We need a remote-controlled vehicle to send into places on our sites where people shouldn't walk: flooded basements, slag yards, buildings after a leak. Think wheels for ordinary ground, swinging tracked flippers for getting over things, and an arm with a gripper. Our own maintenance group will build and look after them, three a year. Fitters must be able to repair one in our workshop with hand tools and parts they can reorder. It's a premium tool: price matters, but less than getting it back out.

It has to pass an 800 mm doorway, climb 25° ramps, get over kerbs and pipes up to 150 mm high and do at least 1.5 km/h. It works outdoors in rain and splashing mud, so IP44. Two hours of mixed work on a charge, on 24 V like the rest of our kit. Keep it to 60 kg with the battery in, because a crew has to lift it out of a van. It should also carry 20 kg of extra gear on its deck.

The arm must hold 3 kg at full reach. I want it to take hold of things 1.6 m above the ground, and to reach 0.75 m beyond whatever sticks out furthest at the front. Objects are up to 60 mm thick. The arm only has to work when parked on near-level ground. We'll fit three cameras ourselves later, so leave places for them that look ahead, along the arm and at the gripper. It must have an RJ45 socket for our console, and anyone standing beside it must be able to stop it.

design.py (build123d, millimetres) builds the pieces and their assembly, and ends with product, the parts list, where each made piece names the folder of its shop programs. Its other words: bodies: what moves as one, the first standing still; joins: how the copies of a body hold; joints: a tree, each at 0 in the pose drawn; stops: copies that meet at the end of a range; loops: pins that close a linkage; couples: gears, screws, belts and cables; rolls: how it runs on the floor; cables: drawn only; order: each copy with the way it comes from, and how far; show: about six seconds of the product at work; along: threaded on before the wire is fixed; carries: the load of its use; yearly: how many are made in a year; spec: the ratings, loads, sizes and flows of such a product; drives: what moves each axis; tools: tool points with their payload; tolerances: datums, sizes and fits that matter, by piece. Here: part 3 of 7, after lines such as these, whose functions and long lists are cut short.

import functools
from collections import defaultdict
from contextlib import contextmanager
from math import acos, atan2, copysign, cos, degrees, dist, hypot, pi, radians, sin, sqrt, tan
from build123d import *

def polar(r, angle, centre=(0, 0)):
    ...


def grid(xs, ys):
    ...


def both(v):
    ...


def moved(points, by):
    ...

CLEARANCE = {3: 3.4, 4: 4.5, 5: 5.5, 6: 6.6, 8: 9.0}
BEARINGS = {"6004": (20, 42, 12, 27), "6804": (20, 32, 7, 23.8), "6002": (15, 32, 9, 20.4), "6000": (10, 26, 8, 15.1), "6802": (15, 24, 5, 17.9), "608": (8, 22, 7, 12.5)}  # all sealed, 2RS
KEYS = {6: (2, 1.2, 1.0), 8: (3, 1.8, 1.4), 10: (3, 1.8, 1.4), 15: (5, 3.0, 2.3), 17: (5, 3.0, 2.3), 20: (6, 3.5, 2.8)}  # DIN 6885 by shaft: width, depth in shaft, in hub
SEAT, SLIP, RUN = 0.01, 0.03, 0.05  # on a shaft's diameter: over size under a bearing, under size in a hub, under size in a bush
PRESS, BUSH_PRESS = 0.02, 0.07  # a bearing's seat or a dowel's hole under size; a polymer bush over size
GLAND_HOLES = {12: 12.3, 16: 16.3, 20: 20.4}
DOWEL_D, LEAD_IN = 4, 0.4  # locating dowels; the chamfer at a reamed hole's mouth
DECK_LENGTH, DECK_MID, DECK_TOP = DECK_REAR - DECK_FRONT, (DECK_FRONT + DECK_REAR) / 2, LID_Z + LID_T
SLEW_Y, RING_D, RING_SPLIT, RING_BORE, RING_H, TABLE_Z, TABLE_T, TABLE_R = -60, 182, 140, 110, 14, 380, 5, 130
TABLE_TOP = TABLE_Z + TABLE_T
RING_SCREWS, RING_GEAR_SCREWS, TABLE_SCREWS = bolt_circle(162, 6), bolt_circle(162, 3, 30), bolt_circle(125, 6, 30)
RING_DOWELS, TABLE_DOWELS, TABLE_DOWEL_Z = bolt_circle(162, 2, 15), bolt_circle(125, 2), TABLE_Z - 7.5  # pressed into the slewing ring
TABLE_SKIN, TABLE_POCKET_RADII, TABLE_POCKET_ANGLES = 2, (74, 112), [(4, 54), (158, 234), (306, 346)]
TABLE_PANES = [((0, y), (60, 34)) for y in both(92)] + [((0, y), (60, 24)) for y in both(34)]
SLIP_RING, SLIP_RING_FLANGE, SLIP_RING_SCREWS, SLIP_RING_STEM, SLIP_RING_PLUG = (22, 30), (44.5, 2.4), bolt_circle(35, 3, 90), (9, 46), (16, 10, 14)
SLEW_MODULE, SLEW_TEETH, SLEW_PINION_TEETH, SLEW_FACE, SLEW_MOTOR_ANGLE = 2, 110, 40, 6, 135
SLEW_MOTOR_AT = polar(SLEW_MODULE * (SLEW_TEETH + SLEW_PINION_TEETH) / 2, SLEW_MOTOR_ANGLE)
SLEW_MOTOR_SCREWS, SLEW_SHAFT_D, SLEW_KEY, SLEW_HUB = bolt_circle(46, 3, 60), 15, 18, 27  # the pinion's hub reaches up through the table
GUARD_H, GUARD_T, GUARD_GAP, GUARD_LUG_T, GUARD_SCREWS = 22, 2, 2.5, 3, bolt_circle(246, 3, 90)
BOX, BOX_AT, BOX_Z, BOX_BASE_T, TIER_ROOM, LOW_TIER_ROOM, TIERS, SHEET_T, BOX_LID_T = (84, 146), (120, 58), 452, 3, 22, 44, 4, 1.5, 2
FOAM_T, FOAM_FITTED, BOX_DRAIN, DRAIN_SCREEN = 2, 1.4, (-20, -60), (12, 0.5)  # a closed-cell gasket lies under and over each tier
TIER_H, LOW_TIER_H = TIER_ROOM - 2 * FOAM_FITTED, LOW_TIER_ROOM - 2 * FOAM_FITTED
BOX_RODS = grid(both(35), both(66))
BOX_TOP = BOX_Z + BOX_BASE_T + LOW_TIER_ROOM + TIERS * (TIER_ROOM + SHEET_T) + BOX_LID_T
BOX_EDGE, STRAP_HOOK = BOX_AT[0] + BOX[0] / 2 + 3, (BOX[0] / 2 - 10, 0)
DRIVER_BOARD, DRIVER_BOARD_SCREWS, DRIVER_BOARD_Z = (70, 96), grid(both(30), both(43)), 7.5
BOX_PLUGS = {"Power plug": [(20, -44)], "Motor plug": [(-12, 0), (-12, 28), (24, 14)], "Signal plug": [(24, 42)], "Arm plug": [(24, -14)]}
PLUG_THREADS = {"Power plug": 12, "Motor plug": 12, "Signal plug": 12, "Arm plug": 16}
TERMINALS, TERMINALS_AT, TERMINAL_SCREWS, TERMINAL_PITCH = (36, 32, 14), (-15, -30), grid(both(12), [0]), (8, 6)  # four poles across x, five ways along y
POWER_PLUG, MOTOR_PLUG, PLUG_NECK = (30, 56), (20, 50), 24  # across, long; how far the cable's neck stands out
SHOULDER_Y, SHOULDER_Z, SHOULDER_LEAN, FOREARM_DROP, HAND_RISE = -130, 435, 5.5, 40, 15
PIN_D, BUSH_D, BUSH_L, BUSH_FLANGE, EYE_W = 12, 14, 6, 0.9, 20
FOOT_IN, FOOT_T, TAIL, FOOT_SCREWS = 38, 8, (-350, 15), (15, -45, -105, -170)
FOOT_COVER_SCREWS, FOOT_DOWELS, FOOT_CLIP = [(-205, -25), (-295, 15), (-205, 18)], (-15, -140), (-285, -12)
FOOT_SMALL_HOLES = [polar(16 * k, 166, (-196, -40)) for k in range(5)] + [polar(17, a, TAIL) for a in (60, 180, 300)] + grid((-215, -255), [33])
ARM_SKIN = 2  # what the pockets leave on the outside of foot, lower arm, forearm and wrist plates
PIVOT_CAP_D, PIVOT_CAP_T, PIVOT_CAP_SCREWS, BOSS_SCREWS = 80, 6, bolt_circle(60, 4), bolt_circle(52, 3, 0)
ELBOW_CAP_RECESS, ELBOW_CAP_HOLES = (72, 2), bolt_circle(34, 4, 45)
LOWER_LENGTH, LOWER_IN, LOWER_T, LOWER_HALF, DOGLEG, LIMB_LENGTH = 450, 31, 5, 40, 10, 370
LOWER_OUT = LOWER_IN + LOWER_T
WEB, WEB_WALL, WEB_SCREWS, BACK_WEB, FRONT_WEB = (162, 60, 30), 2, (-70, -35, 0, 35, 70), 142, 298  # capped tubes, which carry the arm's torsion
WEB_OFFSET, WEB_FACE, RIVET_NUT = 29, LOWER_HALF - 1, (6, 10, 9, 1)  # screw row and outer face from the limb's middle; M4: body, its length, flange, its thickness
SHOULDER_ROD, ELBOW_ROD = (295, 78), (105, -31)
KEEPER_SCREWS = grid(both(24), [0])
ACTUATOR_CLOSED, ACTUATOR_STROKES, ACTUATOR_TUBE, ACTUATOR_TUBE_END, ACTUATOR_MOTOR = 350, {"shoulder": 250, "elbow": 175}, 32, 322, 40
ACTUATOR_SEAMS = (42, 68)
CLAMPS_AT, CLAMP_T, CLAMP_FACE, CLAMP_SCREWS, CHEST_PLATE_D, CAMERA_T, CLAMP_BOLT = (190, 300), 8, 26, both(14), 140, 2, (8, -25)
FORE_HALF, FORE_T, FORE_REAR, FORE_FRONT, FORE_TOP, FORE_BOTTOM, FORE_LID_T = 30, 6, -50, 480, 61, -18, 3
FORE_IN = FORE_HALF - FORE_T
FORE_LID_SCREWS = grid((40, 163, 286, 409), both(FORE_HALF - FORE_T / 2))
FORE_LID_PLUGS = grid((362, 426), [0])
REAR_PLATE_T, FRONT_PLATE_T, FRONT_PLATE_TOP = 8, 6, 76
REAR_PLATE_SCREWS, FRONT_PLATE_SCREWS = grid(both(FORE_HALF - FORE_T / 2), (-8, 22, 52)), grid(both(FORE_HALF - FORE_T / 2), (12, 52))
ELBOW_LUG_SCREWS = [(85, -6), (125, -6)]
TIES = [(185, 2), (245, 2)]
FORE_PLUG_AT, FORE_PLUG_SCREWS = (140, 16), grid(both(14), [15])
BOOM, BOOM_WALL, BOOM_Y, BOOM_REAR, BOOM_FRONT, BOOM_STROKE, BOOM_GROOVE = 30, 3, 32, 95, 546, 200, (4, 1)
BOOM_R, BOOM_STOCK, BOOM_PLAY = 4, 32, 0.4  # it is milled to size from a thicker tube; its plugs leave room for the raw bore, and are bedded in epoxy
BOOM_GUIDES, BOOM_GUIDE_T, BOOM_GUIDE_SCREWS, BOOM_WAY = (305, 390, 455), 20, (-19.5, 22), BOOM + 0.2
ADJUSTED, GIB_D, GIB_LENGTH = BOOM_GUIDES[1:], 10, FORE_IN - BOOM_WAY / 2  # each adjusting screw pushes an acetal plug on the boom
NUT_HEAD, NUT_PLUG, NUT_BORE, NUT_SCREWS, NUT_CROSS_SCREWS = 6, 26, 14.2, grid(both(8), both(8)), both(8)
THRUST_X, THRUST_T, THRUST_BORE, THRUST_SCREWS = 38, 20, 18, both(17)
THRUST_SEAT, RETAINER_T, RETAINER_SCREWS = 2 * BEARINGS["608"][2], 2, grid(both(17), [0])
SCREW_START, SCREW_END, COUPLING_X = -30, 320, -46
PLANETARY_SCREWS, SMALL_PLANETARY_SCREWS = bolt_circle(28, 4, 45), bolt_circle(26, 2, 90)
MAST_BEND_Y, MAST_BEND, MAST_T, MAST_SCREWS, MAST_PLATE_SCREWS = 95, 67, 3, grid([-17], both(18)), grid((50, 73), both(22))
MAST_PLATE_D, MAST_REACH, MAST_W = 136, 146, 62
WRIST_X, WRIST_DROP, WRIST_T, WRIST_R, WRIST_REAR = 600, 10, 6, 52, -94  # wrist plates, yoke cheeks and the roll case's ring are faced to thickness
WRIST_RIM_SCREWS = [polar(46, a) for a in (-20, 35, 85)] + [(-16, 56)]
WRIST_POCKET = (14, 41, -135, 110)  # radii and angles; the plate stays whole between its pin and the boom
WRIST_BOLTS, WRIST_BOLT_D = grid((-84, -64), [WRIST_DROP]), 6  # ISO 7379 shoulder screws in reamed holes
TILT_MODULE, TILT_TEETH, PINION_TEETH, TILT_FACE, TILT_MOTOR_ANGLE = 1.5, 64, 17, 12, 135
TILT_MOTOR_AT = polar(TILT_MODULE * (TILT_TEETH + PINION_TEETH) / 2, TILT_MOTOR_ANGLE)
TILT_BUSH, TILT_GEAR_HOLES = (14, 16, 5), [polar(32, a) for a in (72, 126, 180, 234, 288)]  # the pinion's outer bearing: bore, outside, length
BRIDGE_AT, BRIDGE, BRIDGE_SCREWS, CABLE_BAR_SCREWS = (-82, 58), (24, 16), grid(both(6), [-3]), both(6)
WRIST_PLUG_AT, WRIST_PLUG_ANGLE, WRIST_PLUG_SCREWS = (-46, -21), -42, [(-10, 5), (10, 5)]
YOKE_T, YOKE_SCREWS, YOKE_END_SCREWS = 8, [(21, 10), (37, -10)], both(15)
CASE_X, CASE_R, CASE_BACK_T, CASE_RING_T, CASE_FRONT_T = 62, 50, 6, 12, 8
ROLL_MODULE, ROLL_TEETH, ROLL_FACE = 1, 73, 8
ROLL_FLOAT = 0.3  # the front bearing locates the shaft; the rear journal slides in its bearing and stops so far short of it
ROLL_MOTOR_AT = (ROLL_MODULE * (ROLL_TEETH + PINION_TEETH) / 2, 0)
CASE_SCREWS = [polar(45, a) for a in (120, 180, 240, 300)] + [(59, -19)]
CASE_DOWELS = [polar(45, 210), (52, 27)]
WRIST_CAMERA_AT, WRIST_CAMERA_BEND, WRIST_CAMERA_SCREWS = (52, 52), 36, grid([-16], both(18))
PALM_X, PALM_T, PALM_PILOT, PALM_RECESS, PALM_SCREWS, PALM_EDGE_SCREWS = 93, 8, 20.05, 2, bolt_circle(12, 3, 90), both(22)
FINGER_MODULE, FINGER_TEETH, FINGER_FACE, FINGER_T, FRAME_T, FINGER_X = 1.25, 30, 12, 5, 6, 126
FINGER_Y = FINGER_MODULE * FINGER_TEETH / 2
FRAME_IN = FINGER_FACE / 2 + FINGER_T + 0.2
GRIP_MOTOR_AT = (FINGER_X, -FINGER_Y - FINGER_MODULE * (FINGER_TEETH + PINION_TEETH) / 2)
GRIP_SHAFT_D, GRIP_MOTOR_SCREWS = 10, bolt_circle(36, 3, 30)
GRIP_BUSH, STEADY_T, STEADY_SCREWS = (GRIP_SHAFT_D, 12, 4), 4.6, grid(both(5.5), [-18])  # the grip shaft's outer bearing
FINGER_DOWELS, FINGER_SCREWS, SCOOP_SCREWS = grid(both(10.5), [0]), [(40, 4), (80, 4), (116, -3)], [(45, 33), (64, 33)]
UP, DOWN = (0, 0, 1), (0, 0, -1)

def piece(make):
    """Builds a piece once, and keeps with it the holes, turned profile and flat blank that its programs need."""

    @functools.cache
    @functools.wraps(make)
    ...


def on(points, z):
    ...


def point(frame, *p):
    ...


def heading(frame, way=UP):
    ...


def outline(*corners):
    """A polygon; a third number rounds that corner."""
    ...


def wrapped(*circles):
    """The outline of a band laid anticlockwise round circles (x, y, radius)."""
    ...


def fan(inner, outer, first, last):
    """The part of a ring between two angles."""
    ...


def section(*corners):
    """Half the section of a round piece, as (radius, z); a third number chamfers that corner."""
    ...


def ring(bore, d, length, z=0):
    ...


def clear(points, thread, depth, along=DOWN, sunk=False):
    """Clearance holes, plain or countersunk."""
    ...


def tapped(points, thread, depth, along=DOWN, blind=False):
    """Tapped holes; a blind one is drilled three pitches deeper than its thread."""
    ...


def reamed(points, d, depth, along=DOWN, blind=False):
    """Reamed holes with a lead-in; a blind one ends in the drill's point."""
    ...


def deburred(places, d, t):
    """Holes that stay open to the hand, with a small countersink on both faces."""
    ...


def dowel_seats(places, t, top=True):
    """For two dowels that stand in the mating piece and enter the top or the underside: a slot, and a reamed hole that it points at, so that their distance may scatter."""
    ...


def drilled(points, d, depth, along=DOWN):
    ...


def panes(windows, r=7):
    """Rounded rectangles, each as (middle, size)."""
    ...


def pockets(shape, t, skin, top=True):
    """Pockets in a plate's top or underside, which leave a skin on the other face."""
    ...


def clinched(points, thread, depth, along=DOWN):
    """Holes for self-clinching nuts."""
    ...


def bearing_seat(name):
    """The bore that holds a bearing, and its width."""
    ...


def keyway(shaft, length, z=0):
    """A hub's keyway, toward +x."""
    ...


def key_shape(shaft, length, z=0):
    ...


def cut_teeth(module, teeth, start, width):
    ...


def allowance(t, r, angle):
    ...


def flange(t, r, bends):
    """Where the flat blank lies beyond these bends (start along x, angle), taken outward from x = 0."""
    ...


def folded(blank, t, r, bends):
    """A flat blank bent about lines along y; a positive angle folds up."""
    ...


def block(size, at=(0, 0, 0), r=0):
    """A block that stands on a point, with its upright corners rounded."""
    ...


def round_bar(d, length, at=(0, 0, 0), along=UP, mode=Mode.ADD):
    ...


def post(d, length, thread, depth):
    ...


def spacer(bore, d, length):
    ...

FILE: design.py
# ================================================================ turntable and foot
@piece
def make_slewing_outer():
    with BuildPart() as outer:
        revolve(ring(RING_SPLIT + 0.1, RING_D, RING_H), Axis.Z)
        clear(on(RING_SCREWS, RING_H), 5, RING_H, sunk=True)
        tapped(on(RING_GEAR_SCREWS, RING_H), 5, RING_H)
        reamed(on(RING_DOWELS, RING_H), DOWEL_D - PRESS, RING_H)
    return outer.part


@piece
def make_slewing_inner():
    with BuildPart() as inner:
        revolve(ring(RING_BORE, RING_SPLIT, TABLE_Z - DECK_TOP - 1, 1), Axis.Z)
        tapped(on(TABLE_SCREWS, TABLE_Z - DECK_TOP), 5, 12, blind=True)
        reamed(on(TABLE_DOWELS, TABLE_Z - DECK_TOP), DOWEL_D - PRESS, 9, blind=True)
    return inner.part


@piece
def make_slip_ring():
    """A capsule whose flange lies on z = 0; its socket faces down."""
    (d, length), (flange_d, t) = SLIP_RING, SLIP_RING_FLANGE
    with BuildPart() as case:
        revolve(section((0, -length), (d / 2, -length, 0.5), (d / 2, 0), (flange_d / 2, 0), (flange_d / 2, t), (0, t)), Axis.Z)
        round_bar(SLIP_RING_STEM[0] + 0.05, 20 + t, (0, 0, t), DOWN, Mode.SUBTRACT)
        round_bar(14.1, 4.1, (0, 0, -12.05), mode=Mode.SUBTRACT)
        clear(on(SLIP_RING_SCREWS, t), 4, t)
    return case.part


@piece
def make_slip_ring_rotor():
    d, height = SLIP_RING_STEM
    with BuildPart() as rotor:
        revolve(section((0, -19), (d / 2, -19), (d / 2, height, 1), (0, height)), Axis.Z)
        round_bar(14, 4, (0, 0, -12))
    return rotor.part


@piece
def make_slip_ring_plug():
    with BuildPart() as plug:
        block(SLIP_RING_PLUG, r=2)
    return plug.part


@piece
def make_slew_gear():
    tip, bore = SLEW_MODULE * (SLEW_TEETH + 2), RING_SPLIT + 4
    with BuildPart() as wheel:
        revolve(ring(bore, tip, SLEW_FACE), Axis.Z)
        cut_teeth(SLEW_MODULE, SLEW_TEETH, 0, SLEW_FACE)
        with BuildSketch() as windows:
            with PolarLocations(0, 9):
                add(fan(89, 101, 4, 36))
            fillet(vertices(), 3)
        extrude(windows.sketch, SLEW_FACE, dir=UP, mode=Mode.SUBTRACT)
        clear(on(RING_GEAR_SCREWS, SLEW_FACE), 5, SLEW_FACE, sunk=True)
        dowel_seats(RING_DOWELS, SLEW_FACE, top=False)
    return wheel.part


def pinion(module, teeth, bore, hub, start, face, length, journal=None):
    """A keyed gear whose teeth begin at start on a hub of this length; a journal (diameter, length) may follow."""
    tip, end = module * (teeth / 2 + 1), start + face
    below = [(hub / 2, 0, 0.3), (hub / 2, start)] if start else []
    above = [(hub / 2, end), (hub / 2, length, 0.3)] if end < length else []
    if journal:
        above += [(journal[0] / 2, length), (journal[0] / 2, length + journal[1], 0.5)]
        length += journal[1]
    with BuildPart() as wheel:
        revolve(section((bore / 2, 0, 0.3), *below, (tip, start), (tip, end), *above, (bore / 2, length, 0.3)), Axis.Z)
        cut_teeth(module, teeth, start, face)
        keyway(bore, length)
    return wheel.part


SLEW_PINION_Z = DECK_TOP + RING_H
SLEW_SHAFT = TABLE_TOP - SLEW_PINION_Z - 0.3


@piece
def make_slew_pinion():
    return pinion(SLEW_MODULE, SLEW_PINION_TEETH, SLEW_SHAFT_D, SLEW_HUB, 0, SLEW_FACE, TABLE_TOP - SLEW_PINION_Z - 0.5)


@piece
def make_gear_guard():
    """A skirt that hangs from the table round the slew gear and its pinion."""
    wheels = [((0, 0), SLEW_TEETH), (SLEW_MOTOR_AT, SLEW_PINION_TEETH)]
    with BuildPart() as guard:
        with BuildSketch():
            for wall, mode in ((GUARD_T, Mode.ADD), (0, Mode.SUBTRACT)):
                for centre, teeth in wheels:
                    with Locations(centre):
                        Circle(SLEW_MODULE * (teeth / 2 + 1) + GUARD_GAP + wall, mode=mode)
        extrude(amount=GUARD_H)
        for x, y in GUARD_SCREWS:
            round_bar(18, GUARD_LUG_T, (x, y, GUARD_H - GUARD_LUG_T))
        round_bar(SLEW_MODULE * (SLEW_TEETH + 2) + 2 * GUARD_GAP, GUARD_H, mode=Mode.SUBTRACT)
        clear(on(GUARD_SCREWS, GUARD_H), 3, GUARD_LUG_T)
    return guard.part


@piece
def make_motor_shaft(d, length, collar=0, end_screw=0, journal=0, key=None):
    """A gearmotor's output with its key; it leaves the motor's face at z = 0 toward -z."""
    with BuildPart() as shaft:
        round_bar(d - SLIP, length + 8, (0, 0, 8), DOWN)
        round_bar(d + 3, 4, (0, 0, 4))
        if collar:
            round_bar(d + 4, collar, along=DOWN)
        key = key or min(length - collar - 3, 11)
        extrude(key_shape(d, key, 1 + journal + key / 2 - length), KEYS[d][0], dir=(1, 0, 0))
        if end_screw:
            tapped([(0, 0, -length)], end_screw, 10, UP, blind=True)
    return shaft.part


def flat_worm_motor(housing, height, offset, motor, length, shaft, screws, thread):
    """A round worm housing on z = 0, with its motor toward +x."""
    with BuildPart() as case:
        revolve(section((0, 0), (housing / 2, 0), (housing / 2, height, 3), (0, height)), Axis.Z)
        round_bar(0.6 * motor, housing, (-housing / 3, offset, motor / 2 + 0.5), (1, 0, 0))
        round_bar(motor, length, (housing / 2 + 2, offset, motor / 2 + 0.5), (1, 0, 0))
        round_bar(shaft + 0.05, 8, mode=Mode.SUBTRACT)
        round_bar(shaft + 3.1, 4.1, (0, 0, 3.95), mode=Mode.SUBTRACT)
        tapped(on(screws, 0), thread, 8, UP, blind=True)
    return case.part


@piece
def make_slew_motor():
    return flat_worm_motor(62, 42, 22, 44, 85, SLEW_SHAFT_D, SLEW_MOTOR_SCREWS, 5)


FOOT_HOLES = grid(both(FOOT_IN + FOOT_T / 2), [SHOULDER_Y - SLEW_Y - x for x in FOOT_SCREWS])
FOOT_DOWEL_HOLES = grid(both(FOOT_IN + FOOT_T / 2), [SHOULDER_Y - SLEW_Y - x for x in FOOT_DOWELS])
SLEW_MOTOR_HOLES = moved([(y, -x) for x, y in SLEW_MOTOR_SCREWS], SLEW_MOTOR_AT)


@piece
def make_table():
    with BuildPart() as table:
        with BuildSketch():
            Circle(TABLE_R)
            add(outline((-155, 50, 20), (0, 50), (0, -25), (BOX_EDGE, -25, 8), (BOX_EDGE, 140, 8), (-55, 140), (-70, 152, 20), (-155, 152, 25)))
            Circle(GLAND_HOLES[20] / 2, mode=Mode.SUBTRACT)
            with Locations(SLEW_MOTOR_AT):
                Circle(SLEW_HUB / 2 + 1, mode=Mode.SUBTRACT)
            add(outline((128, -12, 6), (148, 2, 6), (148, 114, 6), (138, 128, 6), (96, 128, 6), (96, 92, 6), (118, 56, 20)), mode=Mode.SUBTRACT)
        extrude(amount=TABLE_T)
        with BuildSketch() as hollows:
            add([fan(*TABLE_POCKET_RADII, *angles) for angles in TABLE_POCKET_ANGLES])
            fillet(vertices(), 7)
            add(panes(TABLE_PANES))
        pockets(hollows.sketch, TABLE_T, TABLE_SKIN, top=False)
        clear(on(TABLE_SCREWS, TABLE_T), 5, TABLE_T, sunk=True)
        clear(on(SLEW_MOTOR_HOLES, 0), 5, TABLE_T, UP, sunk=True)
        clear(on(FOOT_HOLES + moved(BOX_RODS, BOX_AT), 0), 4, TABLE_T, UP, sunk=True)
        reamed(on(FOOT_DOWEL_HOLES, TABLE_T), DOWEL_D - PRESS, TABLE_T)
        dowel_seats(TABLE_DOWELS, TABLE_T, top=False)
        tapped(on(GUARD_SCREWS, TABLE_T), 3, TABLE_T)
        tapped([(BOX_EDGE, BOX_AT[1], TABLE_T / 2)], 3, 8, (-1, 0, 0), blind=True)
    return table.part


def foot_plate(inside_on_top):
    sole, top = TABLE_TOP - SHOULDER_Z, PIVOT_CAP_D / 2
    with BuildPart() as plate:
        with BuildSketch():
            add(wrapped((0, 0, top), (*TAIL, top - TAIL[1])))
            add(outline((30, sole), (30, 0), TAIL, polar(top - TAIL[1], -105, TAIL), (-190, sole)))
            add(panes([((-140, 0), (80, 52))], 8), mode=Mode.SUBTRACT)
        extrude(amount=FOOT_T)
        with BuildSketch() as hollows:
            add(panes([((-68, 5), (52, 52)), ((-317, 12), (28, 34))]))
            add(outline((-214, -28, 7), (-214, 26, 7), (-286, 26, 7), (-286, 0, 7), (-268, -19, 7)))
        pockets(hollows.sketch, FOOT_T, ARM_SKIN, inside_on_top)
        drilled([(-58, -34, FOOT_T)], 14, FOOT_T)
        drilled(on(FOOT_SMALL_HOLES, FOOT_T), 3, FOOT_T)
        reamed(on([(0, 0), TAIL], FOOT_T), PIN_D, FOOT_T)
        tapped(on(PIVOT_CAP_SCREWS + FOOT_COVER_SCREWS + [FOOT_CLIP], FOOT_T), 4, FOOT_T)
        tapped([(x, sole, FOOT_T / 2) for x in FOOT_SCREWS], 4, 11, (0, 1, 0), blind=True)
        reamed([(x, sole, FOOT_T / 2) for x in FOOT_DOWELS], DOWEL_D, 9, (0, 1, 0), blind=True)
    return plate.part


@piece
def make_foot_plate():
    return foot_plate(False)


@piece
def make_left_foot_plate():
    return foot_plate(True)


CLIP_REACH, CLIP_T = 9, 1

@piece
def make_cable_clip():
    """A P-clip for a 6 cable, which runs along x below the screw."""
    with BuildPart() as clip:
        block((10, CLIP_REACH + 5, CLIP_T), (0, (5 - CLIP_REACH) / 2, 0))
        round_bar(6 + 2 * CLIP_T, 10, (-5, -CLIP_REACH, 3 + CLIP_T + 0.1), (1, 0, 0))
        round_bar(6, 10, (-5, -CLIP_REACH, 3 + CLIP_T + 0.1), (1, 0, 0), Mode.SUBTRACT)
        clear([(0, 0, CLIP_T)], 4, CLIP_T)
    return clip.part


@piece
def make_foot_cover():
    with BuildPart() as cover:
        extrude(outline((-192, -38, 3), (-192, 30, 3), (-310, 30, 3), (-310, -14, 3), (-240, -38, 3)), 2)
        clear(on(FOOT_COVER_SCREWS, 2), 4, 2)
    return cover.part


# ================================================================ the ribbed box of motor drivers
@piece
def make_box_post():
    return post(10, BOX_Z - TABLE_TOP, 4, 14)


def box_sheet(t, *cut_outs):
    with BuildSketch() as sheet:
        RectangleRounded(BOX[0] + 1, BOX[1] + 1, 4)
        for shape in cut_outs:
            add(shape, mode=Mode.SUBTRACT)
    extrude(sheet.sketch, t)
    clear(on(BOX_RODS, t), 4, t)


@piece
def make_box_base():
    with BuildSketch() as holes:
        for name, places in BOX_PLUGS.items():
            with Locations(*places):
                Circle(GLAND_HOLES[PLUG_THREADS[name]] / 2)
        with Locations(BOX_DRAIN):
            Circle(2)
    with BuildPart() as base:
        box_sheet(BOX_BASE_T, holes.sketch)
        clear(on(moved(TERMINAL_SCREWS, TERMINALS_AT), BOX_BASE_T), 3, BOX_BASE_T)
    return base.part


@piece
def make_drain_screen():
    """Woven mesh, drawn as a plain disc; it keeps a 1 mm wire out of the box's drain."""
    with BuildPart() as screen:
        round_bar(*DRAIN_SCREEN)
    return screen.part


@piece
def make_terminal_block():
    with BuildPart() as terminals:
        block(TERMINALS, r=2)
        tapped(on(TERMINAL_SCREWS, 0), 3, 7, UP, blind=True)
    return terminals.part


@piece
def make_box_sheet():
    with BuildSketch() as window:
        RectangleRounded(52, BOX[1] - 10, 6)
    with BuildPart() as sheet:
        box_sheet(SHEET_T, window.sketch)
    return sheet.part


@piece
def make_box_lid():
    with BuildPart() as lid:
        box_sheet(BOX_LID_T)
        clinched(on([STRAP_HOOK], BOX_LID_T), 3, BOX_LID_T)
    return lid.part


def tier(height):
    with BuildPart() as frame:
        with BuildSketch():
            RectangleRounded(*BOX, 4)
            RectangleRounded(BOX[0] - 5, BOX[1] - 5, 2, mode=Mode.SUBTRACT)
            with Locations(*BOX_RODS):
                RectangleRounded(12, 12, 3)
        extrude(amount=height)
        clear(on(BOX_RODS, height), 4, height)
    return frame.part


@piece
def make_tier_gasket():
    return tier(FOAM_T)


@piece
def make_low_tier():
    return tier(LOW_TIER_H)


@piece
def make_board_tier():
    with BuildPart() as frame:
        add(tier(TIER_H))
        for x, y in DRIVER_BOARD_SCREWS:
            block((15, 8, DRIVER_BOARD_Z), (x * 1.12, y, 0), 2)
            round_bar(2.3, DRIVER_BOARD_Z, (x, y, 0), mode=Mode.SUBTRACT)
    return frame.part


@piece
def make_box_strap():
    """Its long leg runs up x from the table's edge; the hook lies on the box's lid."""
    t = r = 2
    bend = BOX_TOP - TABLE_Z - TABLE_T / 2 - r
    with BuildSketch() as blank:
        add(outline((-6, -7, 2), (bend + allowance(t, r, 90) + 15, -7, 2), (bend + allowance(t, r, 90) + 15, 7, 2), (-6, 7, 2)))
    with BuildPart() as strap:
        add(folded(blank.sketch, t, r, [(bend, -90)]))
        clear([(0, 0, t)], 3, t)
        clear([(bend + r + t, 0, BOX_AT[0] + STRAP_HOOK[0] - BOX_EDGE)], 3, t, (-1, 0, 0))
    return strap.part


@piece
def make_box_plug(d, length, thread=12):
    with BuildPart() as plug:
        revolve(section((0, -8), (thread / 2, -8), (thread / 2, 0), (thread / 2 + 2, 0), (thread / 2 + 2, 12), (d / 2, 15), (d / 2, length, 3), (0, length)), Axis.Z)
        round_bar(d / 2, PLUG_NECK, (0, 0, length - 11), (-1, 0, 0))
    return plug.part


# ================================================================ lower arm and actuators
def on_limb(along, back):
    """A point on the lower arm's long limb, which leans back from the line between its pivots."""
    return polar(back, DOGLEG + 90, polar(along, DOGLEG))


WEB_HOLES = [on_limb(mid + s, back) for mid, back in ((BACK_WEB, WEB_OFFSET), (FRONT_WEB, -WEB_OFFSET)) for s in WEB_SCREWS]
KEEPER_HOLES = [polar(x, DOGLEG, SHOULDER_ROD) for x, _ in KEEPER_SCREWS]


def lower_arm_plate(inside_on_top):
    knee = polar(LIMB_LENGTH, DOGLEG)
    turn = DOGLEG - degrees(atan2(-knee[1], LOWER_LENGTH - knee[0]))
    with BuildPart() as plate:
        with BuildSketch():
            add(wrapped((0, 0, LOWER_HALF), (*knee, LOWER_HALF)))
            add(wrapped((*knee, LOWER_HALF), (LOWER_LENGTH, 0, LOWER_HALF)))
            add(outline(knee, on_limb(LIMB_LENGTH, LOWER_HALF), (*on_limb(LIMB_LENGTH + LOWER_HALF * tan(radians(turn / 2)), LOWER_HALF), 6), polar(LOWER_HALF, DOGLEG + 90 - turn, knee)))
        extrude(amount=LOWER_T)
        with BuildSketch() as hollows:
            add(outline(*[(*on_limb(*c), 7) for c in ((44, -26), (200, -26), (224, -22), (364, -22), (364, 12), (266, 12), (244, 22), (44, 22))]))
        pockets(hollows.sketch, LOWER_T, ARM_SKIN, inside_on_top)
        deburred([on_limb(along, 30) for along in (238, 256, 348, 366)], 5, LOWER_T)
        deburred([on_limb(along, -32) for along in (74, 110, 130, 166, 186)], 4, LOWER_T)
        deburred([(392, 22)], 8, LOWER_T)
        reamed(on([(0, 0)], LOWER_T), BUSH_D, LOWER_T)
        reamed(on([(LOWER_LENGTH, 0), SHOULDER_ROD], LOWER_T), PIN_D, LOWER_T)
        tapped(on(BOSS_SCREWS + moved(PIVOT_CAP_SCREWS, (LOWER_LENGTH, 0)) + KEEPER_HOLES, LOWER_T), 4, LOWER_T)
        clear(on(WEB_HOLES, LOWER_T), 4, LOWER_T)
    return plate.part


@piece
def make_lower_arm_plate():
    return lower_arm_plate(False)


@piece
def make_left_lower_arm_plate():
    return lower_arm_plate(True)


WEB_NUTS = grid(WEB_SCREWS, [WEB_OFFSET - WEB_FACE + WEB[2] / 2])


@piece
def make_arm_web():
    """Along x, with its outer face toward +y; the rivet nuts' flanges fill the gaps to the plates."""
    length, width, depth = WEB
    with BuildPart() as web:
        with BuildSketch(Plane.YZ):
            Rectangle(depth, width)
            Rectangle(depth - 2 * WEB_WALL, width - 2 * WEB_WALL, mode=Mode.SUBTRACT)
        extrude(amount=length / 2, both=True)
        for side in both(1):
            drilled(on(WEB_NUTS, side * width / 2), RIVET_NUT[0], WEB_WALL, (0, 0, -side))
    return web.part


@piece
def make_web_cap():
    """TIG-welded on each end of a web, it keeps the tube square under torsion."""
    with BuildPart() as cap:
        block((WEB[1] - WEB_WALL, WEB[2] - WEB_WALL, WEB_WALL), r=0.5)
    return cap.part


@piece
def make_rivet_nut():
    """Its flange stands on z = 0; the fold that grips the wall from inside is left out."""
    d, length, collar, thick = RIVET_NUT
    with BuildPart() as nut:
        revolve(section((2, -length), (d / 2, -length, 0.3), (d / 2, 0), (collar / 2, 0), (collar / 2, thick), (2.2, thick), (2.2, -4), (2, -4)), Axis.Z)
    return nut.part


BOSS_T, BOSS_LENGTH = 7, LOWER_IN - EYE_W / 2 - 1


@piece
def make_shoulder_boss():
    with BuildPart() as boss:
        revolve(section((BUSH_D / 2, 0, 0.3), (35, 0, 0.5), (35, BOSS_T, 1), (11, BOSS_T), (11, BOSS_LENGTH, 0.5), (BUSH_D / 2, BOSS_LENGTH, 0.3)), Axis.Z)
        clear(on(BOSS_SCREWS, BOSS_T), 4, BOSS_T, sunk=True)
    return boss.part


def pivot_cap(*recesses):
    """recesses: radius and floor of each step in its face, from the rim inward."""
    r, bore = PIVOT_CAP_D / 2, CLEARANCE[5] / 2
    tops = [PIVOT_CAP_T, *[floor for _, floor in recesses]]
    steps = [(radius, z) for (radius, floor), top in zip(recesses, tops) for z in (top, floor)]
    revolve(section((bore, 0), (r, 0, 0.5), (r, PIVOT_CAP_T, 1), *steps, (bore, tops[-1])), Axis.Z)


@piece
def make_shoulder_cap():
    with BuildPart() as cap:
        pivot_cap((20, PIVOT_CAP_T - 1))
        clear(on(PIVOT_CAP_SCREWS, PIVOT_CAP_T), 4, PIVOT_CAP_T)
    return cap.part


@piece
def make_elbow_cap():
    floor = PIVOT_CAP_T - ELBOW_CAP_RECESS[1]
    with BuildPart() as cap:
        pivot_cap((ELBOW_CAP_RECESS[0] / 2, floor), (22, floor - 1))
        clear(on(PIVOT_CAP_SCREWS, floor), 4, floor)
        drilled(on(ELBOW_CAP_HOLES, floor - 1), 5, floor - 1)
    return cap.part


def pivot_pin(half):
    return post(PIN_D - RUN, 2 * half, 5, 10)


@piece
def make_foot_pin():
    return pivot_pin(FOOT_IN + FOOT_T)


@piece
def make_arm_pin():
    return pivot_pin(LOWER_OUT)


@piece
def make_lug_pin():
    return pivot_pin(FORE_HALF + FORE_T)


@piece
def make_wrist_pin():
    return pivot_pin(BOOM / 2 + WRIST_T)


def eye_spacer(wall):
    return spacer(PIN_D + 0.2, 20, wall - EYE_W / 2 - 0.2)


@piece
def make_tail_spacer():
    return eye_spacer(FOOT_IN)


@piece
def make_arm_spacer():
    return eye_spacer(LOWER_IN)


@piece
def make_lug_spacer():
    return eye_spacer(FORE_HALF)


@piece
def make_pin_keeper():
    with BuildPart() as keeper:
        block((66, 24, 3), r=5)
        clear(on(KEEPER_SCREWS, 3), 4, 3)
    return keeper.part


@piece
def make_actuator_case():
    """Along x from its rear eye; the motor lies beside the tube, toward +y."""
    x = (1, 0, 0)
    with BuildPart() as case:
        with BuildSketch(Plane.YZ.offset(14)):
            with Locations((ACTUATOR_MOTOR / 2, 0)):
                SlotCenterToCenter(ACTUATOR_MOTOR, 40)
        extrude(amount=62)
        for seam in ACTUATOR_SEAMS:
            with BuildSketch(Plane.YZ.offset(seam)):
                with Locations((ACTUATOR_MOTOR / 2, 0)):
                    SlotCenterToCenter(ACTUATOR_MOTOR, 42)
                    SlotCenterToCenter(ACTUATOR_MOTOR, 38.8, mode=Mode.SUBTRACT)
            extrude(amount=1, mode=Mode.SUBTRACT)
        extrude(outline((13, 28), (38, 62), (13, 62)), 21, both=True, mode=Mode.SUBTRACT)
        extrude(wrapped((0, 0, 11), (16, 0, 11)), EYE_W / 2, both=True)
        round_bar(ACTUATOR_TUBE, ACTUATOR_TUBE_END - 76, (76, 0, 0), x)
        round_bar(38, 64, (76, ACTUATOR_MOTOR, 0), x)
        round_bar(32, 4, (140, ACTUATOR_MOTOR, 0), x)
        round_bar(20.1, 282, (40, 0, 0), x, Mode.SUBTRACT)
        round_bar(PIN_D, EYE_W, (0, 0, -EYE_W / 2), mode=Mode.SUBTRACT)
    return case.part


@piece
def make_actuator_rod():
    """From its eye back along -x."""
    with BuildPart() as rod:
        round_bar(20, ACTUATOR_CLOSED - 40 + 11, (11, 0, 0), (-1, 0, 0))
        round_bar(PIN_D, EYE_W, (0, 0, -EYE_W / 2), mode=Mode.SUBTRACT)
    return rod.part


@piece
def make_tube_clamp():
    """A slit collar; its flat, toward +y, carries the camera plate."""
    with BuildPart() as clamp:
        with BuildSketch():
            add(outline((-22, CLAMP_FACE, 2), (-22, -12, 8), (-8, -22, 3), (-8, -29, 2), (8, -29, 2), (8, -22, 3), (22, -12, 8), (22, CLAMP_FACE, 2)))
            Circle(ACTUATOR_TUBE / 2 + 0.03, mode=Mode.SUBTRACT)
            with Locations((0, -24)):
                Rectangle(3, 20, mode=Mode.SUBTRACT)
        extrude(amount=CLAMP_T)
        tapped([(x, CLAMP_FACE, CLAMP_T / 2) for x in CLAMP_SCREWS], 3, 7, (0, -1, 0), blind=True)
        clear([(*CLAMP_BOLT, CLAMP_T / 2)], 3, CLAMP_BOLT[0], (-1, 0, 0))
        tapped([(-CLAMP_BOLT[0], CLAMP_BOLT[1], CLAMP_T / 2)], 3, CLAMP_BOLT[0], (1, 0, 0))
    return clamp.part


def camera_disc(d):
    """The round seat of a camera, with the eight holes for its base."""
    with BuildSketch() as disc:
        Circle(d / 2)
        with PolarLocations(d / 2 - 7, 8):
            Circle(1.7, mode=Mode.SUBTRACT)
    return disc.sketch


CHEST_SCREWS = grid(both((CLAMPS_AT[1] - CLAMPS_AT[0]) / 2), CLAMP_SCREWS)


@piece
def make_chest_plate():
    with BuildPart() as plate:
        extrude(camera_disc(CHEST_PLATE_D), CAMERA_T)
        clear(on(CHEST_SCREWS, CAMERA_T), 3, CAMERA_T)
    return plate.part


MAST_BENDS = [(1, MAST_BEND)]


@piece
def make_mast_bracket():
    """Its foot lies toward -x."""
    with BuildSketch() as blank:
        add(outline((-30, -FORE_HALF, 4), (82, -FORE_HALF, 4), (82, FORE_HALF, 4), (-30, FORE_HALF, 4)))
    leg = flange(MAST_T, MAST_T + 1, MAST_BENDS)
    with BuildPart() as bracket:
        add(folded(blank.sketch, MAST_T, MAST_T + 1, MAST_BENDS))
        clear(on(MAST_SCREWS, MAST_T), 4, MAST_T)
        tapped([point(leg, x, y, 0) for x, y in MAST_PLATE_SCREWS], 3, MAST_T, heading(leg))
    return bracket.part


@piece
def make_mast_plate():
    with BuildPart() as plate:
        with BuildSketch():
            with Locations((MAST_REACH, 0)):
                add(camera_disc(MAST_PLATE_D))
            add(outline((12, -MAST_W / 2, 2), (100, -MAST_W / 2), (100, MAST_W / 2), (12, MAST_W / 2, 2)))
        extrude(amount=CAMERA_T)
        clear(on(MAST_PLATE_SCREWS, CAMERA_T), 3, CAMERA_T)
    return plate.part


@piece
def make_wrist_camera_plate():
    """Its foot lies toward -x; the drop-shaped seat is bent back over the wrist."""
    seat = (86, 16)
    with BuildSketch() as blank:
        add(wrapped((*seat, 49), (8, 24, 3), (8, -24, 3)))
        add(outline((-24, -27, 4), (8, -27), (8, 27), (-24, 27, 4)))
        with Locations(seat):
            with PolarLocations(42, 3):
                SlotOverall(12, 3.4, rotation=90, mode=Mode.SUBTRACT)
    with BuildPart() as plate:
        add(folded(blank.sketch, CAMERA_T, CAMERA_T, [(1, -WRIST_CAMERA_BEND)]))
        clear(on(WRIST_CAMERA_SCREWS, CAMERA_T), 3, CAMERA_T)
    return plate.part


# ================================================================ forearm and boom; cross plates have x to the robot's left, y up, z forward
THRUST_HOLES = grid([THRUST_X + THRUST_T / 2], [BOOM_Y + y for y in THRUST_SCREWS])
BOOM_GUIDE_HOLES = grid(BOOM_GUIDES, [BOOM_Y + y for y in BOOM_GUIDE_SCREWS])
ADJUSTERS = grid(ADJUSTED, [BOOM_Y])


def forearm_plate(inside_on_top):
    with BuildPart() as plate:
        extrude(outline((FORE_REAR, FORE_BOTTOM), (220, FORE_BOTTOM), (FORE_FRONT, 4), (FORE_FRONT, FORE_TOP), (FORE_REAR, FORE_TOP)), FORE_T)
        pockets(panes([((-2, 36), (64, 28)), ((90, 26), (52, 48)), ((227, 29), (128, 40)), ((348, 27), (56, 48)), ((423, 30), (36, 40))]), FORE_T, ARM_SKIN, inside_on_top)
        reamed(on([(0, 0)], FORE_T), BUSH_D, FORE_T)
        clear(on(THRUST_HOLES + BOOM_GUIDE_HOLES + TIES, FORE_T), 4, FORE_T)
        drilled(on(grid((158, 182, 206), [-11]), FORE_T), 3.5, FORE_T)
        tapped(on(ELBOW_LUG_SCREWS + ADJUSTERS, FORE_T), 5, FORE_T)
        tapped(on(moved(FORE_PLUG_SCREWS, FORE_PLUG_AT), FORE_T), 3, FORE_T)
        tapped([(x, FORE_TOP, FORE_T / 2) for x, z in FORE_LID_SCREWS if z > 0], 3, 8, (0, -1, 0), blind=True)
        tapped([(FORE_REAR, y, FORE_T / 2) for x, y in REAR_PLATE_SCREWS if x > 0], 3, 9, (1, 0, 0), blind=True)
        tapped([(FORE_FRONT, y, FORE_T / 2) for x, y in FRONT_PLATE_SCREWS if x > 0], 3, 8, (-1, 0, 0), blind=True)
    return plate.part


@piece
def make_forearm_plate():
    return forearm_plate(False)


@piece
def make_left_forearm_plate():
    return forearm_plate(True)


@piece
def make_forearm_lid():
    with BuildPart() as lid:
        block((FORE_FRONT - FORE_REAR - 0.4, 2 * FORE_HALF, FORE_LID_T), ((FORE_FRONT + FORE_REAR) / 2, 0, 0))
        pockets(panes([((124, 0), (332, 44))]), FORE_LID_T, 1.5, top=False)
        clear(on(FORE_LID_SCREWS, FORE_LID_T), 3, FORE_LID_T)
        tapped(on(grid(ADJUSTED, [0]) + FORE_LID_PLUGS, FORE_LID_T), 3, FORE_LID_T)
    return lid.part


@piece
def make_forearm_plug():
    with BuildPart() as plug:
        block((38, 22, 3), (0, 9, 0), 3)
        block((56, 20, 20), (-10, 0, 0), 3)
        round_bar(16, 30, (18, 0, 10), (1, 0, 0))
        round_bar(11, 52, (18, 0, 10), (1, 0, 0))
        clear(on(FORE_PLUG_SCREWS, 3), 3, 3)
    return plug.part


@piece
def make_forearm_tie():
    return post(10, 2 * FORE_IN, 4, 10)


@piece
def make_elbow_lug():
    x, y = ELBOW_ROD
    with BuildPart() as lug:
        with BuildSketch():
            add(wrapped((x, y, 20), (*ELBOW_LUG_SCREWS[1], 10), (*ELBOW_LUG_SCREWS[0], 10)))
        extrude(amount=FORE_T)
        reamed(on([ELBOW_ROD], FORE_T), PIN_D, FORE_T)
        clear(on(ELBOW_LUG_SCREWS, FORE_T), 5, FORE_T)
        drilled(on(grid((x - 7, x + 7), [y + 20]), FORE_T), 4, FORE_T)
    return lug.part


MAST_HOLES = [(y, MAST_BEND_Y + x) for x, y in MAST_SCREWS]


@piece
def make_forearm_rear_plate():
    with BuildPart() as plate:
        with BuildSketch():
            add(outline((-FORE_HALF, FORE_BOTTOM, 3), (FORE_HALF, FORE_BOTTOM, 3), (FORE_HALF, 88, 3), (-FORE_HALF, 88, 3)))
            with Locations((0, BOOM_Y)):
                Circle(8, mode=Mode.SUBTRACT)
        extrude(amount=REAR_PLATE_T)
        clear(on(REAR_PLATE_SCREWS, REAR_PLATE_T), 3, REAR_PLATE_T)
        clear(on(moved(PLANETARY_SCREWS, (0, BOOM_Y)), REAR_PLATE_T), 3, REAR_PLATE_T, sunk=True)
        tapped(on(MAST_HOLES, REAR_PLATE_T), 4, REAR_PLATE_T)
    return plate.part


@piece
def make_forearm_front_plate():
    with BuildPart() as plate:
        with BuildSketch():
            add(outline((-FORE_HALF - 1, 4, 3), (FORE_HALF + 1, 4, 3), (FORE_HALF + 1, FRONT_PLATE_TOP, 4), (-FORE_HALF - 1, FRONT_PLATE_TOP, 4)))
            with Locations((0, BOOM_Y)):
                RectangleRounded(BOOM + 2, BOOM + 2, 3, mode=Mode.SUBTRACT)
        extrude(amount=FRONT_PLATE_T)
        clear(on(FRONT_PLATE_SCREWS, FRONT_PLATE_T), 3, FRONT_PLATE_T, sunk=True)
        drilled([(0, FRONT_PLATE_TOP - 6.5, FRONT_PLATE_T)], 7, FRONT_PLATE_T)
    return plate.part


@piece
def make_boom_guide():
    top = FORE_TOP - BOOM_Y
    with BuildPart() as guide:
        with BuildSketch():
            add(outline((-FORE_IN, -25), (FORE_IN, -25), (FORE_IN, top), (-FORE_IN, top)))
            RectangleRounded(BOOM_WAY, BOOM_WAY, 3.5, mode=Mode.SUBTRACT)
        extrude(amount=BOOM_GUIDE_T)
        for side in both(1):
            tapped([(side * FORE_IN, y, BOOM_GUIDE_T / 2) for y in BOOM_GUIDE_SCREWS], 4, 12, (-side, 0, 0), blind=True)
            drilled([(side * FORE_IN, 0, BOOM_GUIDE_T / 2)], GIB_D, GIB_LENGTH, (-side, 0, 0))
        drilled([(0, top, BOOM_GUIDE_T / 2)], GIB_D, top - BOOM_WAY / 2, (0, -1, 0))
    return guide.part


@piece
def make_gib_plug():
    r = GIB_D / 2 - 0.05
    with BuildPart() as plug:
        revolve(section((0, 0), (r, 0, 0.5), (r, GIB_LENGTH, 0.5), (0, GIB_LENGTH)), Axis.Z)
    return plug.part


@piece
def make_thrust_block():
    with BuildPart() as thrust:
        block((2 * FORE_IN, 46, THRUST_T))
        round_bar(THRUST_BORE, THRUST_T, mode=Mode.SUBTRACT)
        round_bar(bearing_seat("608")[0], THRUST_SEAT, mode=Mode.SUBTRACT)
        tapped(on(RETAINER_SCREWS, 0), 3, 8, UP, blind=True)
        for side in both(1):
            tapped([(side * FORE_IN, y, THRUST_T / 2) for y in THRUST_SCREWS], 4, 10, (-side, 0, 0), blind=True)
    return thrust.part


@piece
def make_thrust_retainer():
    with BuildPart() as retainer:
        block((44, 30, RETAINER_T), r=6)
        round_bar(THRUST_BORE, RETAINER_T, mode=Mode.SUBTRACT)
        clear(on(RETAINER_SCREWS, RETAINER_T), 3, RETAINER_T)
    return retainer.part


@piece
def make_lead_screw():
    """Tr10 x 2, with a journal turned on its rear end."""
    with BuildPart() as screw:
        revolve(section((0, SCREW_START), (4, SCREW_START, 0.5), (4, THRUST_X + THRUST_SEAT), (5, THRUST_X + THRUST_SEAT), (5, SCREW_END, 1), (0, SCREW_END)), Axis.Z)
    return screw.part


@piece
def make_lead_nut():
    with BuildPart() as nut:
        revolve(section((5.05, -4), (15, -4), (15, 0), (7, 0), (7, 16), (5.05, 16)), Axis.Z)
        clear(on(NUT_SCREWS, 0), 3, 4)
    return nut.part


COUPLING_SET_SCREWS = (6, 26, 70)


@piece
def make_screw_coupling():
    """It joins motor and lead screw, and takes the screw's pull to the rear bearing."""
    end = THRUST_X - COUPLING_X
    with BuildPart() as coupling:
        revolve(section((4, 0, 0.3), (9, 0, 0.5), (9, end - 4), (6, end - 4), (6, end), (4, end, 0.3)), Axis.Z)
        tapped([(0, 9, z) for z in COUPLING_SET_SCREWS], 4, 6, (0, -1, 0))
    return coupling.part


def planetary_motor(d, length, shaft, screws):
    with BuildPart() as case:
        revolve(section((shaft / 2 + 0.03, 0), (d / 2, 0, 0.5), (d / 2, 0.45 * length), (d / 2 - 1, 0.45 * length), (d / 2 - 1, length - 16), (d / 2, length - 16), (d / 2, length, 1.5), (0, length), (0, 8), (shaft / 2 + 0.03, 8)), Axis.Z)
        for z in range(12, length - 20, 12):
            revolve(ring(d - 3.4, d + 2, 1.5, z), Axis.Z, mode=Mode.SUBTRACT)
        round_bar(shaft + 3.1, 4.1, (0, 0, 3.95), mode=Mode.SUBTRACT)
        tapped(on(screws, 0), 3, 7, UP, blind=True)
    return case.part


@piece
def make_planetary_motor(length):
    return planetary_motor(38, length, 8, PLANETARY_SCREWS)


@piece
def make_roll_motor():
    return planetary_motor(32, 78, 6, SMALL_PLANETARY_SCREWS)


@piece
def make_boom_motor_shaft():
    with BuildPart() as shaft:
        round_bar(8 - SLIP, 32, (0, 0, 8), DOWN)
        round_bar(11, 4, (0, 0, 4))
    return shaft.part


BOOM_BORE = BOOM - 2 * BOOM_WALL
BOOM_BOLTS = [WRIST_X + x - BOOM_REAR for x, _ in WRIST_BOLTS]
NUT_CROSS_Z = 18


@piece
def make_boom():
    with BuildPart() as tube:
        with BuildSketch():
            RectangleRounded(BOOM, BOOM, BOOM_R)
            RectangleRounded(BOOM_BORE, BOOM_BORE, BOOM_R - BOOM_WALL, mode=Mode.SUBTRACT)
        extrude(amount=BOOM_FRONT - BOOM_REAR)
        for side in both(1):
            with Locations((side * BOOM / 2, 0, 0)):
                Box(2 * BOOM_GROOVE[1], BOOM_GROOVE[0], 2 * (BOOM_FRONT - BOOM_REAR), mode=Mode.SUBTRACT)
        reamed([(-BOOM / 2, 0, z) for z in BOOM_BOLTS], WRIST_BOLT_D, BOOM, (1, 0, 0))
        for side in both(1):
            clear([(side * BOOM / 2, y, NUT_CROSS_Z) for y in NUT_CROSS_SCREWS], 3, BOOM_WALL, (-side, 0, 0), sunk=True)
    return tube.part


@piece
def make_nut_block():
    """A plug in the boom; its head stops at the rear guide."""
    plug = BOOM_BORE - BOOM_PLAY
    with BuildPart() as nut_block:
        block((36, 36, NUT_HEAD), (0, 0, -NUT_HEAD), 3)
        block((plug, plug, NUT_PLUG), r=2)
        round_bar(NUT_BORE, NUT_HEAD + NUT_PLUG, (0, 0, -NUT_HEAD), mode=Mode.SUBTRACT)
        tapped(on(NUT_SCREWS, -NUT_HEAD), 3, 9, UP, blind=True)
        for side in both(1):
            tapped([(side * plug / 2, y, NUT_CROSS_Z) for y in NUT_CROSS_SCREWS], 3, 6, (-side, 0, 0), blind=True)
    return nut_block.part


@piece
def make_boom_plug():
    plug = BOOM_BORE - BOOM_PLAY
    with BuildPart() as end:
        block((plug, plug, 40), (0, 0, -40), 2)
        clear([(plug / 2, 0, z + BOOM_REAR - BOOM_FRONT) for z in BOOM_BOLTS], WRIST_BOLT_D, plug, (-1, 0, 0))
    return end.part


# ================================================================ wrist
WRIST_PLUG_HOLES = [polar(y, WRIST_PLUG_ANGLE + 90, polar(x, WRIST_PLUG_ANGLE, WRIST_PLUG_AT)) for x, y in WRIST_PLUG_SCREWS]


ROOF_Y = BRIDGE_AT[1] + BRIDGE[1] / 2


def wrist_plate(inside_on_top):
    extrude(wrapped((0, 0, WRIST_R), (*TILT_MOTOR_AT, ROOF_Y - TILT_MOTOR_AT[1]), (WRIST_REAR + 4, ROOF_Y - 4, 4), (WRIST_REAR + 4, -8, 4)), WRIST_T)
    with BuildSketch() as hollow:
        add(fan(*WRIST_POCKET))
        fillet(vertices(), 7)
    pockets(hollow.sketch, WRIST_T, ARM_SKIN, inside_on_top)
    reamed(on([(0, 0)], WRIST_T), PIN_D, WRIST_T)
    reamed(on(WRIST_BOLTS, WRIST_T), WRIST_BOLT_D, WRIST_T)
    clear(on(moved(BRIDGE_SCREWS, BRIDGE_AT), WRIST_T), 3, WRIST_T)


@piece
def make_right_wrist_plate():
    with BuildPart() as plate:
        wrist_plate(False)
        round_bar(TILT_BUSH[1], TILT_BUSH[2], (*TILT_MOTOR_AT, 0), mode=Mode.SUBTRACT)
        tapped(on(WRIST_PLUG_HOLES + WRIST_RIM_SCREWS, WRIST_T), 3, WRIST_T)
    return plate.part


@piece
def make_left_wrist_plate():
    with BuildPart() as plate:
        wrist_plate(True)
        round_bar(12, WRIST_T, (*TILT_MOTOR_AT, 0), mode=Mode.SUBTRACT)
        clear(on(moved(PLANETARY_SCREWS, TILT_MOTOR_AT), WRIST_T), 3, WRIST_T, sunk=True)
    return plate.part


@piece
def make_wrist_bridge():
    """It spaces the wrist plates, and its tongue roofs the pinion."""
    x, y = BRIDGE[0] / 2, BRIDGE[1] / 2
    with BuildPart() as bridge:
        extrude(outline((-x, -y), (x, -y), (x, y - 5, 7), (42, y - 5, 20), (68, y - 13), (69, y - 9), (43, y, 24), (-x, y, 4)), BOOM)
        tapped(on(BRIDGE_SCREWS, BOOM), 3, 8, blind=True)
        tapped(on(BRIDGE_SCREWS, 0), 3, 8, UP, blind=True)
        tapped([(0, BRIDGE[1] / 2, BOOM / 2 + z) for z in CABLE_BAR_SCREWS], 3, 7, (0, -1, 0), blind=True)
    return bridge.part


@piece
def make_cable_bar():
    """It holds the forearm's cable out to the right."""
    with BuildPart() as bar:
        with BuildSketch():
            with Locations((0, -42)):
                RectangleRounded(16, 126, 5)
            with Locations((0, -95), (0, -60)):
                Circle(2.5, mode=Mode.SUBTRACT)
        extrude(amount=3)
        clear(on(grid([0], CABLE_BAR_SCREWS), 3), 3, 3)
    return bar.part


@piece
def make_wrist_cap():
    with BuildPart() as cap:
        round_bar(42, 3)
        clear([(0, 0, 3)], 5, 3)
    return cap.part


@piece
def make_wrist_plug():
    with BuildPart() as plug:
        block((30, 24, 5), r=2)
        block((74, 12, 19), (0, -4, 0), 3)
        block((8, 15, 21), (0, -4.5, 0), 2)
        clear(on(WRIST_PLUG_SCREWS, 5), 3, 5)
    return plug.part


@piece
def make_tilt_gear():
    tip = TILT_MODULE * (TILT_TEETH / 2 + 1)
    with BuildPart() as wheel:
        revolve(section((6.5, 0), (tip, 0), (tip, TILT_FACE), (6.5, TILT_FACE)), Axis.Z)
        cut_teeth(TILT_MODULE, TILT_TEETH, 0, TILT_FACE)
        drilled(on(TILT_GEAR_HOLES, TILT_FACE), 18, TILT_FACE)
        tapped(on([(x, s * y) for x, y in YOKE_SCREWS for s in both(1)], TILT_FACE), 4, TILT_FACE)
    return wheel.part


@piece
def make_tilt_pinion():
    return pinion(TILT_MODULE, PINION_TEETH, 8, 16, (BOOM - TILT_FACE) / 2 - 0.2, TILT_FACE, BOOM - 0.4, (TILT_BUSH[0] - RUN, TILT_BUSH[2] - 0.3))


@piece
def make_yoke_cheek():
    with BuildPart() as cheek:
        with BuildSketch():
            Circle(20)
            Rectangle(CASE_X, 40, align=(Align.MIN, Align.CENTER))
        extrude(amount=YOKE_T)
        reamed(on([(0, 0)], YOKE_T), BUSH_D, YOKE_T)
        clear(on(YOKE_SCREWS, YOKE_T), 4, YOKE_T, sunk=True)
        tapped([(CASE_X, y, YOKE_T / 2) for y in YOKE_END_SCREWS], 4, 11, (-1, 0, 0), blind=True)
    return cheek.part


YOKE_HOLES = grid(both((TILT_FACE + YOKE_T) / 2), YOKE_END_SCREWS)
WRIST_CAMERA_HOLES = [(WRIST_CAMERA_AT[0] + y, WRIST_CAMERA_AT[1] + x) for x, y in WRIST_CAMERA_SCREWS]


def roll_case(ear=58):
    return wrapped((0, 0, CASE_R), (58, -18, 8), (ear, CASE_R - 8, 8))


@piece
def make_roll_case_back():
    d, width = bearing_seat("6802")
    with BuildPart() as back:
        extrude(roll_case(), CASE_BACK_T)
        round_bar(21, CASE_BACK_T, mode=Mode.SUBTRACT)
        round_bar(d, width, (0, 0, CASE_BACK_T), DOWN, Mode.SUBTRACT)
        clear(on([ROLL_MOTOR_AT], CASE_BACK_T), 8, CASE_BACK_T)
        clear(on(YOKE_HOLES, CASE_BACK_T), 4, CASE_BACK_T, sunk=True)
        clear(on(moved(SMALL_PLANETARY_SCREWS, ROLL_MOTOR_AT), CASE_BACK_T), 3, CASE_BACK_T, sunk=True)
        tapped(on(CASE_SCREWS, CASE_BACK_T), 3, CASE_BACK_T)
        reamed(on(CASE_DOWELS, CASE_BACK_T), DOWEL_D - PRESS, CASE_BACK_T)
    return back.part


@piece
def make_roll_case_ring():
    with BuildPart() as wall:
        with BuildSketch():
            add(roll_case())
            add(wrapped((0, 0, 40), (*ROLL_MOTOR_AT, 13)), mode=Mode.SUBTRACT)
        extrude(amount=CASE_RING_T)
        clear(on(CASE_SCREWS, CASE_RING_T), 3, CASE_RING_T)
        reamed(on(CASE_DOWELS, 0), DOWEL_D, CASE_RING_T, UP)
    return wall.part


@piece
def make_roll_case_front():
    d, width = bearing_seat("6804")
    with BuildPart() as front:
        extrude(roll_case(ear=76), CASE_FRONT_T)
        round_bar(28, CASE_FRONT_T, mode=Mode.SUBTRACT)
        round_bar(d, width, mode=Mode.SUBTRACT)
        clear(on(CASE_SCREWS, CASE_FRONT_T), 3, CASE_FRONT_T)
        reamed(on(CASE_DOWELS, 0), DOWEL_D, CASE_FRONT_T, UP)
        tapped(on(WRIST_CAMERA_HOLES, CASE_FRONT_T), 3, CASE_FRONT_T)
    return front.part


ROLL_GEAR_X = CASE_X + CASE_BACK_T

@piece
def make_roll_gear():
    """The gear and its shaft in one; z = 0 is the case's floor."""
    (rear, _, width, _), front = BEARINGS["6802"], BEARINGS["6804"][0]
    tip, gap, end = ROLL_MODULE * (ROLL_TEETH / 2 + 1), (CASE_RING_T - ROLL_FACE) / 2, PALM_X + PALM_RECESS - ROLL_GEAR_X
    rear, front = (rear - PRESS / 2) / 2, (front + SEAT) / 2
    with BuildPart() as wheel:
        revolve(section((0, -width), (rear, -width, 0.5), (rear, ROLL_FLOAT), (8.8, ROLL_FLOAT), (8.8, gap), (tip, gap), (tip, gap + ROLL_FACE), (11.8, gap + ROLL_FACE), (11.8, CASE_RING_T), (front, CASE_RING_T), (front, end, 0.5), (0, end)), Axis.Z)
        cut_teeth(ROLL_MODULE, ROLL_TEETH, gap, ROLL_FACE)
        tapped(on(PALM_SCREWS, end), 4, 11, blind=True)
    return wheel.part


@piece
def make_roll_pinion():
    return pinion(ROLL_MODULE, PINION_TEETH, 6, 13, (CASE_RING_T - ROLL_FACE) / 2 - 0.2, ROLL_FACE, CASE_RING_T - 0.4)


# ================================================================ gripper; a finger has x from its pivot to its tip and y away from the other finger
PALM_HOLES = grid(both(FRAME_IN + FRAME_T / 2), PALM_EDGE_SCREWS)
FINGER_PIVOTS = grid([FINGER_X], both(FINGER_Y))
STEADY_TOP = FINGER_FACE / 2 + 0.2 + STEADY_T
GRIP_SHAFT_LENGTH = FRAME_T + FRAME_IN + STEADY_TOP - 0.2


@piece
def make_palm():
    with BuildPart() as palm:
        block((2 * (FRAME_IN + FRAME_T) + 4, 64, PALM_T), r=4)
        round_bar(PALM_PILOT, PALM_RECESS, mode=Mode.SUBTRACT)
        clear(on(PALM_SCREWS, PALM_T), 4, PALM_T)
        clear(on(PALM_HOLES, 0), 3, PALM_T, UP, sunk=True)
    return palm.part


def frame_holes():
    tapped([(PALM_X + PALM_T, y, FRAME_T / 2) for y in PALM_EDGE_SCREWS], 3, 8, (1, 0, 0), blind=True)
    reamed(on(FINGER_PIVOTS, FRAME_T), 6 - PRESS, FRAME_T)


@piece
def make_right_frame():
    back = PALM_X + PALM_T
    with BuildPart() as frame:
        extrude(outline((back, -30), (FINGER_X + 12, -30, 10), (FINGER_X + 20, 36, 8), (back, 36)), FRAME_T)
        frame_holes()
    return frame.part


@piece
def make_left_frame():
    back = PALM_X + PALM_T
    with BuildPart() as frame:
        with BuildSketch():
            add(outline((back, -72, 22), (FINGER_X + 24, -72, 22), (FINGER_X + 24, -30), (FINGER_X + 20, 36, 8), (back, 36)))
            with Locations(GRIP_MOTOR_AT):
                Circle(GRIP_SHAFT_D / 2 + 2.5, mode=Mode.SUBTRACT)
        extrude(amount=FRAME_T)
        frame_holes()
        clear(on([(GRIP_MOTOR_AT[0] + x, GRIP_MOTOR_AT[1] - y) for x, y in GRIP_MOTOR_SCREWS], FRAME_T), 3, FRAME_T, sunk=True)
        clear(on(moved(STEADY_SCREWS, GRIP_MOTOR_AT), 0), 3, FRAME_T, UP, sunk=True)
    return frame.part


@piece
def make_grip_steady():
    """Its arm, on z = 0, reaches over the pinion; its post stands on the left frame."""
    height = FRAME_IN + STEADY_TOP
    with BuildPart() as steady:
        extrude(wrapped((0, 0, 9.5), (-7.5, -20, 2), (7.5, -20, 2)), STEADY_T)
        block((19, 9, height), (0, -17.5, 0), 2)
        reamed([(0, 0, 0)], GRIP_BUSH[1], STEADY_T, UP)
        tapped(on(STEADY_SCREWS, height), 3, 10, blind=True)
    return steady.part


@piece
def make_grip_motor():
    return flat_worm_motor(54, 26, -18, 30, 56, GRIP_SHAFT_D, GRIP_MOTOR_SCREWS, 3)


@piece
def make_grip_pinion():
    hub = FRAME_IN - FINGER_FACE / 2 - 0.2
    return pinion(FINGER_MODULE, PINION_TEETH, GRIP_SHAFT_D, 16, hub, FINGER_FACE, hub + FINGER_FACE)


FINGER_PHASE = 90 / FINGER_TEETH  # a quarter pitch, so that the gear meshes with itself turned over


@piece
def make_finger_gear():
    tip = FINGER_MODULE * (FINGER_TEETH / 2 + 1)
    with BuildPart() as wheel:
        revolve(section((4, 0, 0.3), (tip, 0), (tip, FINGER_FACE), (4, FINGER_FACE, 0.3)), Axis.Z)
        cut_teeth(FINGER_MODULE, FINGER_TEETH, 0, FINGER_FACE)
        reamed(on([polar(x, -FINGER_PHASE) for x, _ in FINGER_DOWELS], FINGER_FACE), 4 - PRESS, FINGER_FACE)
    return wheel.part
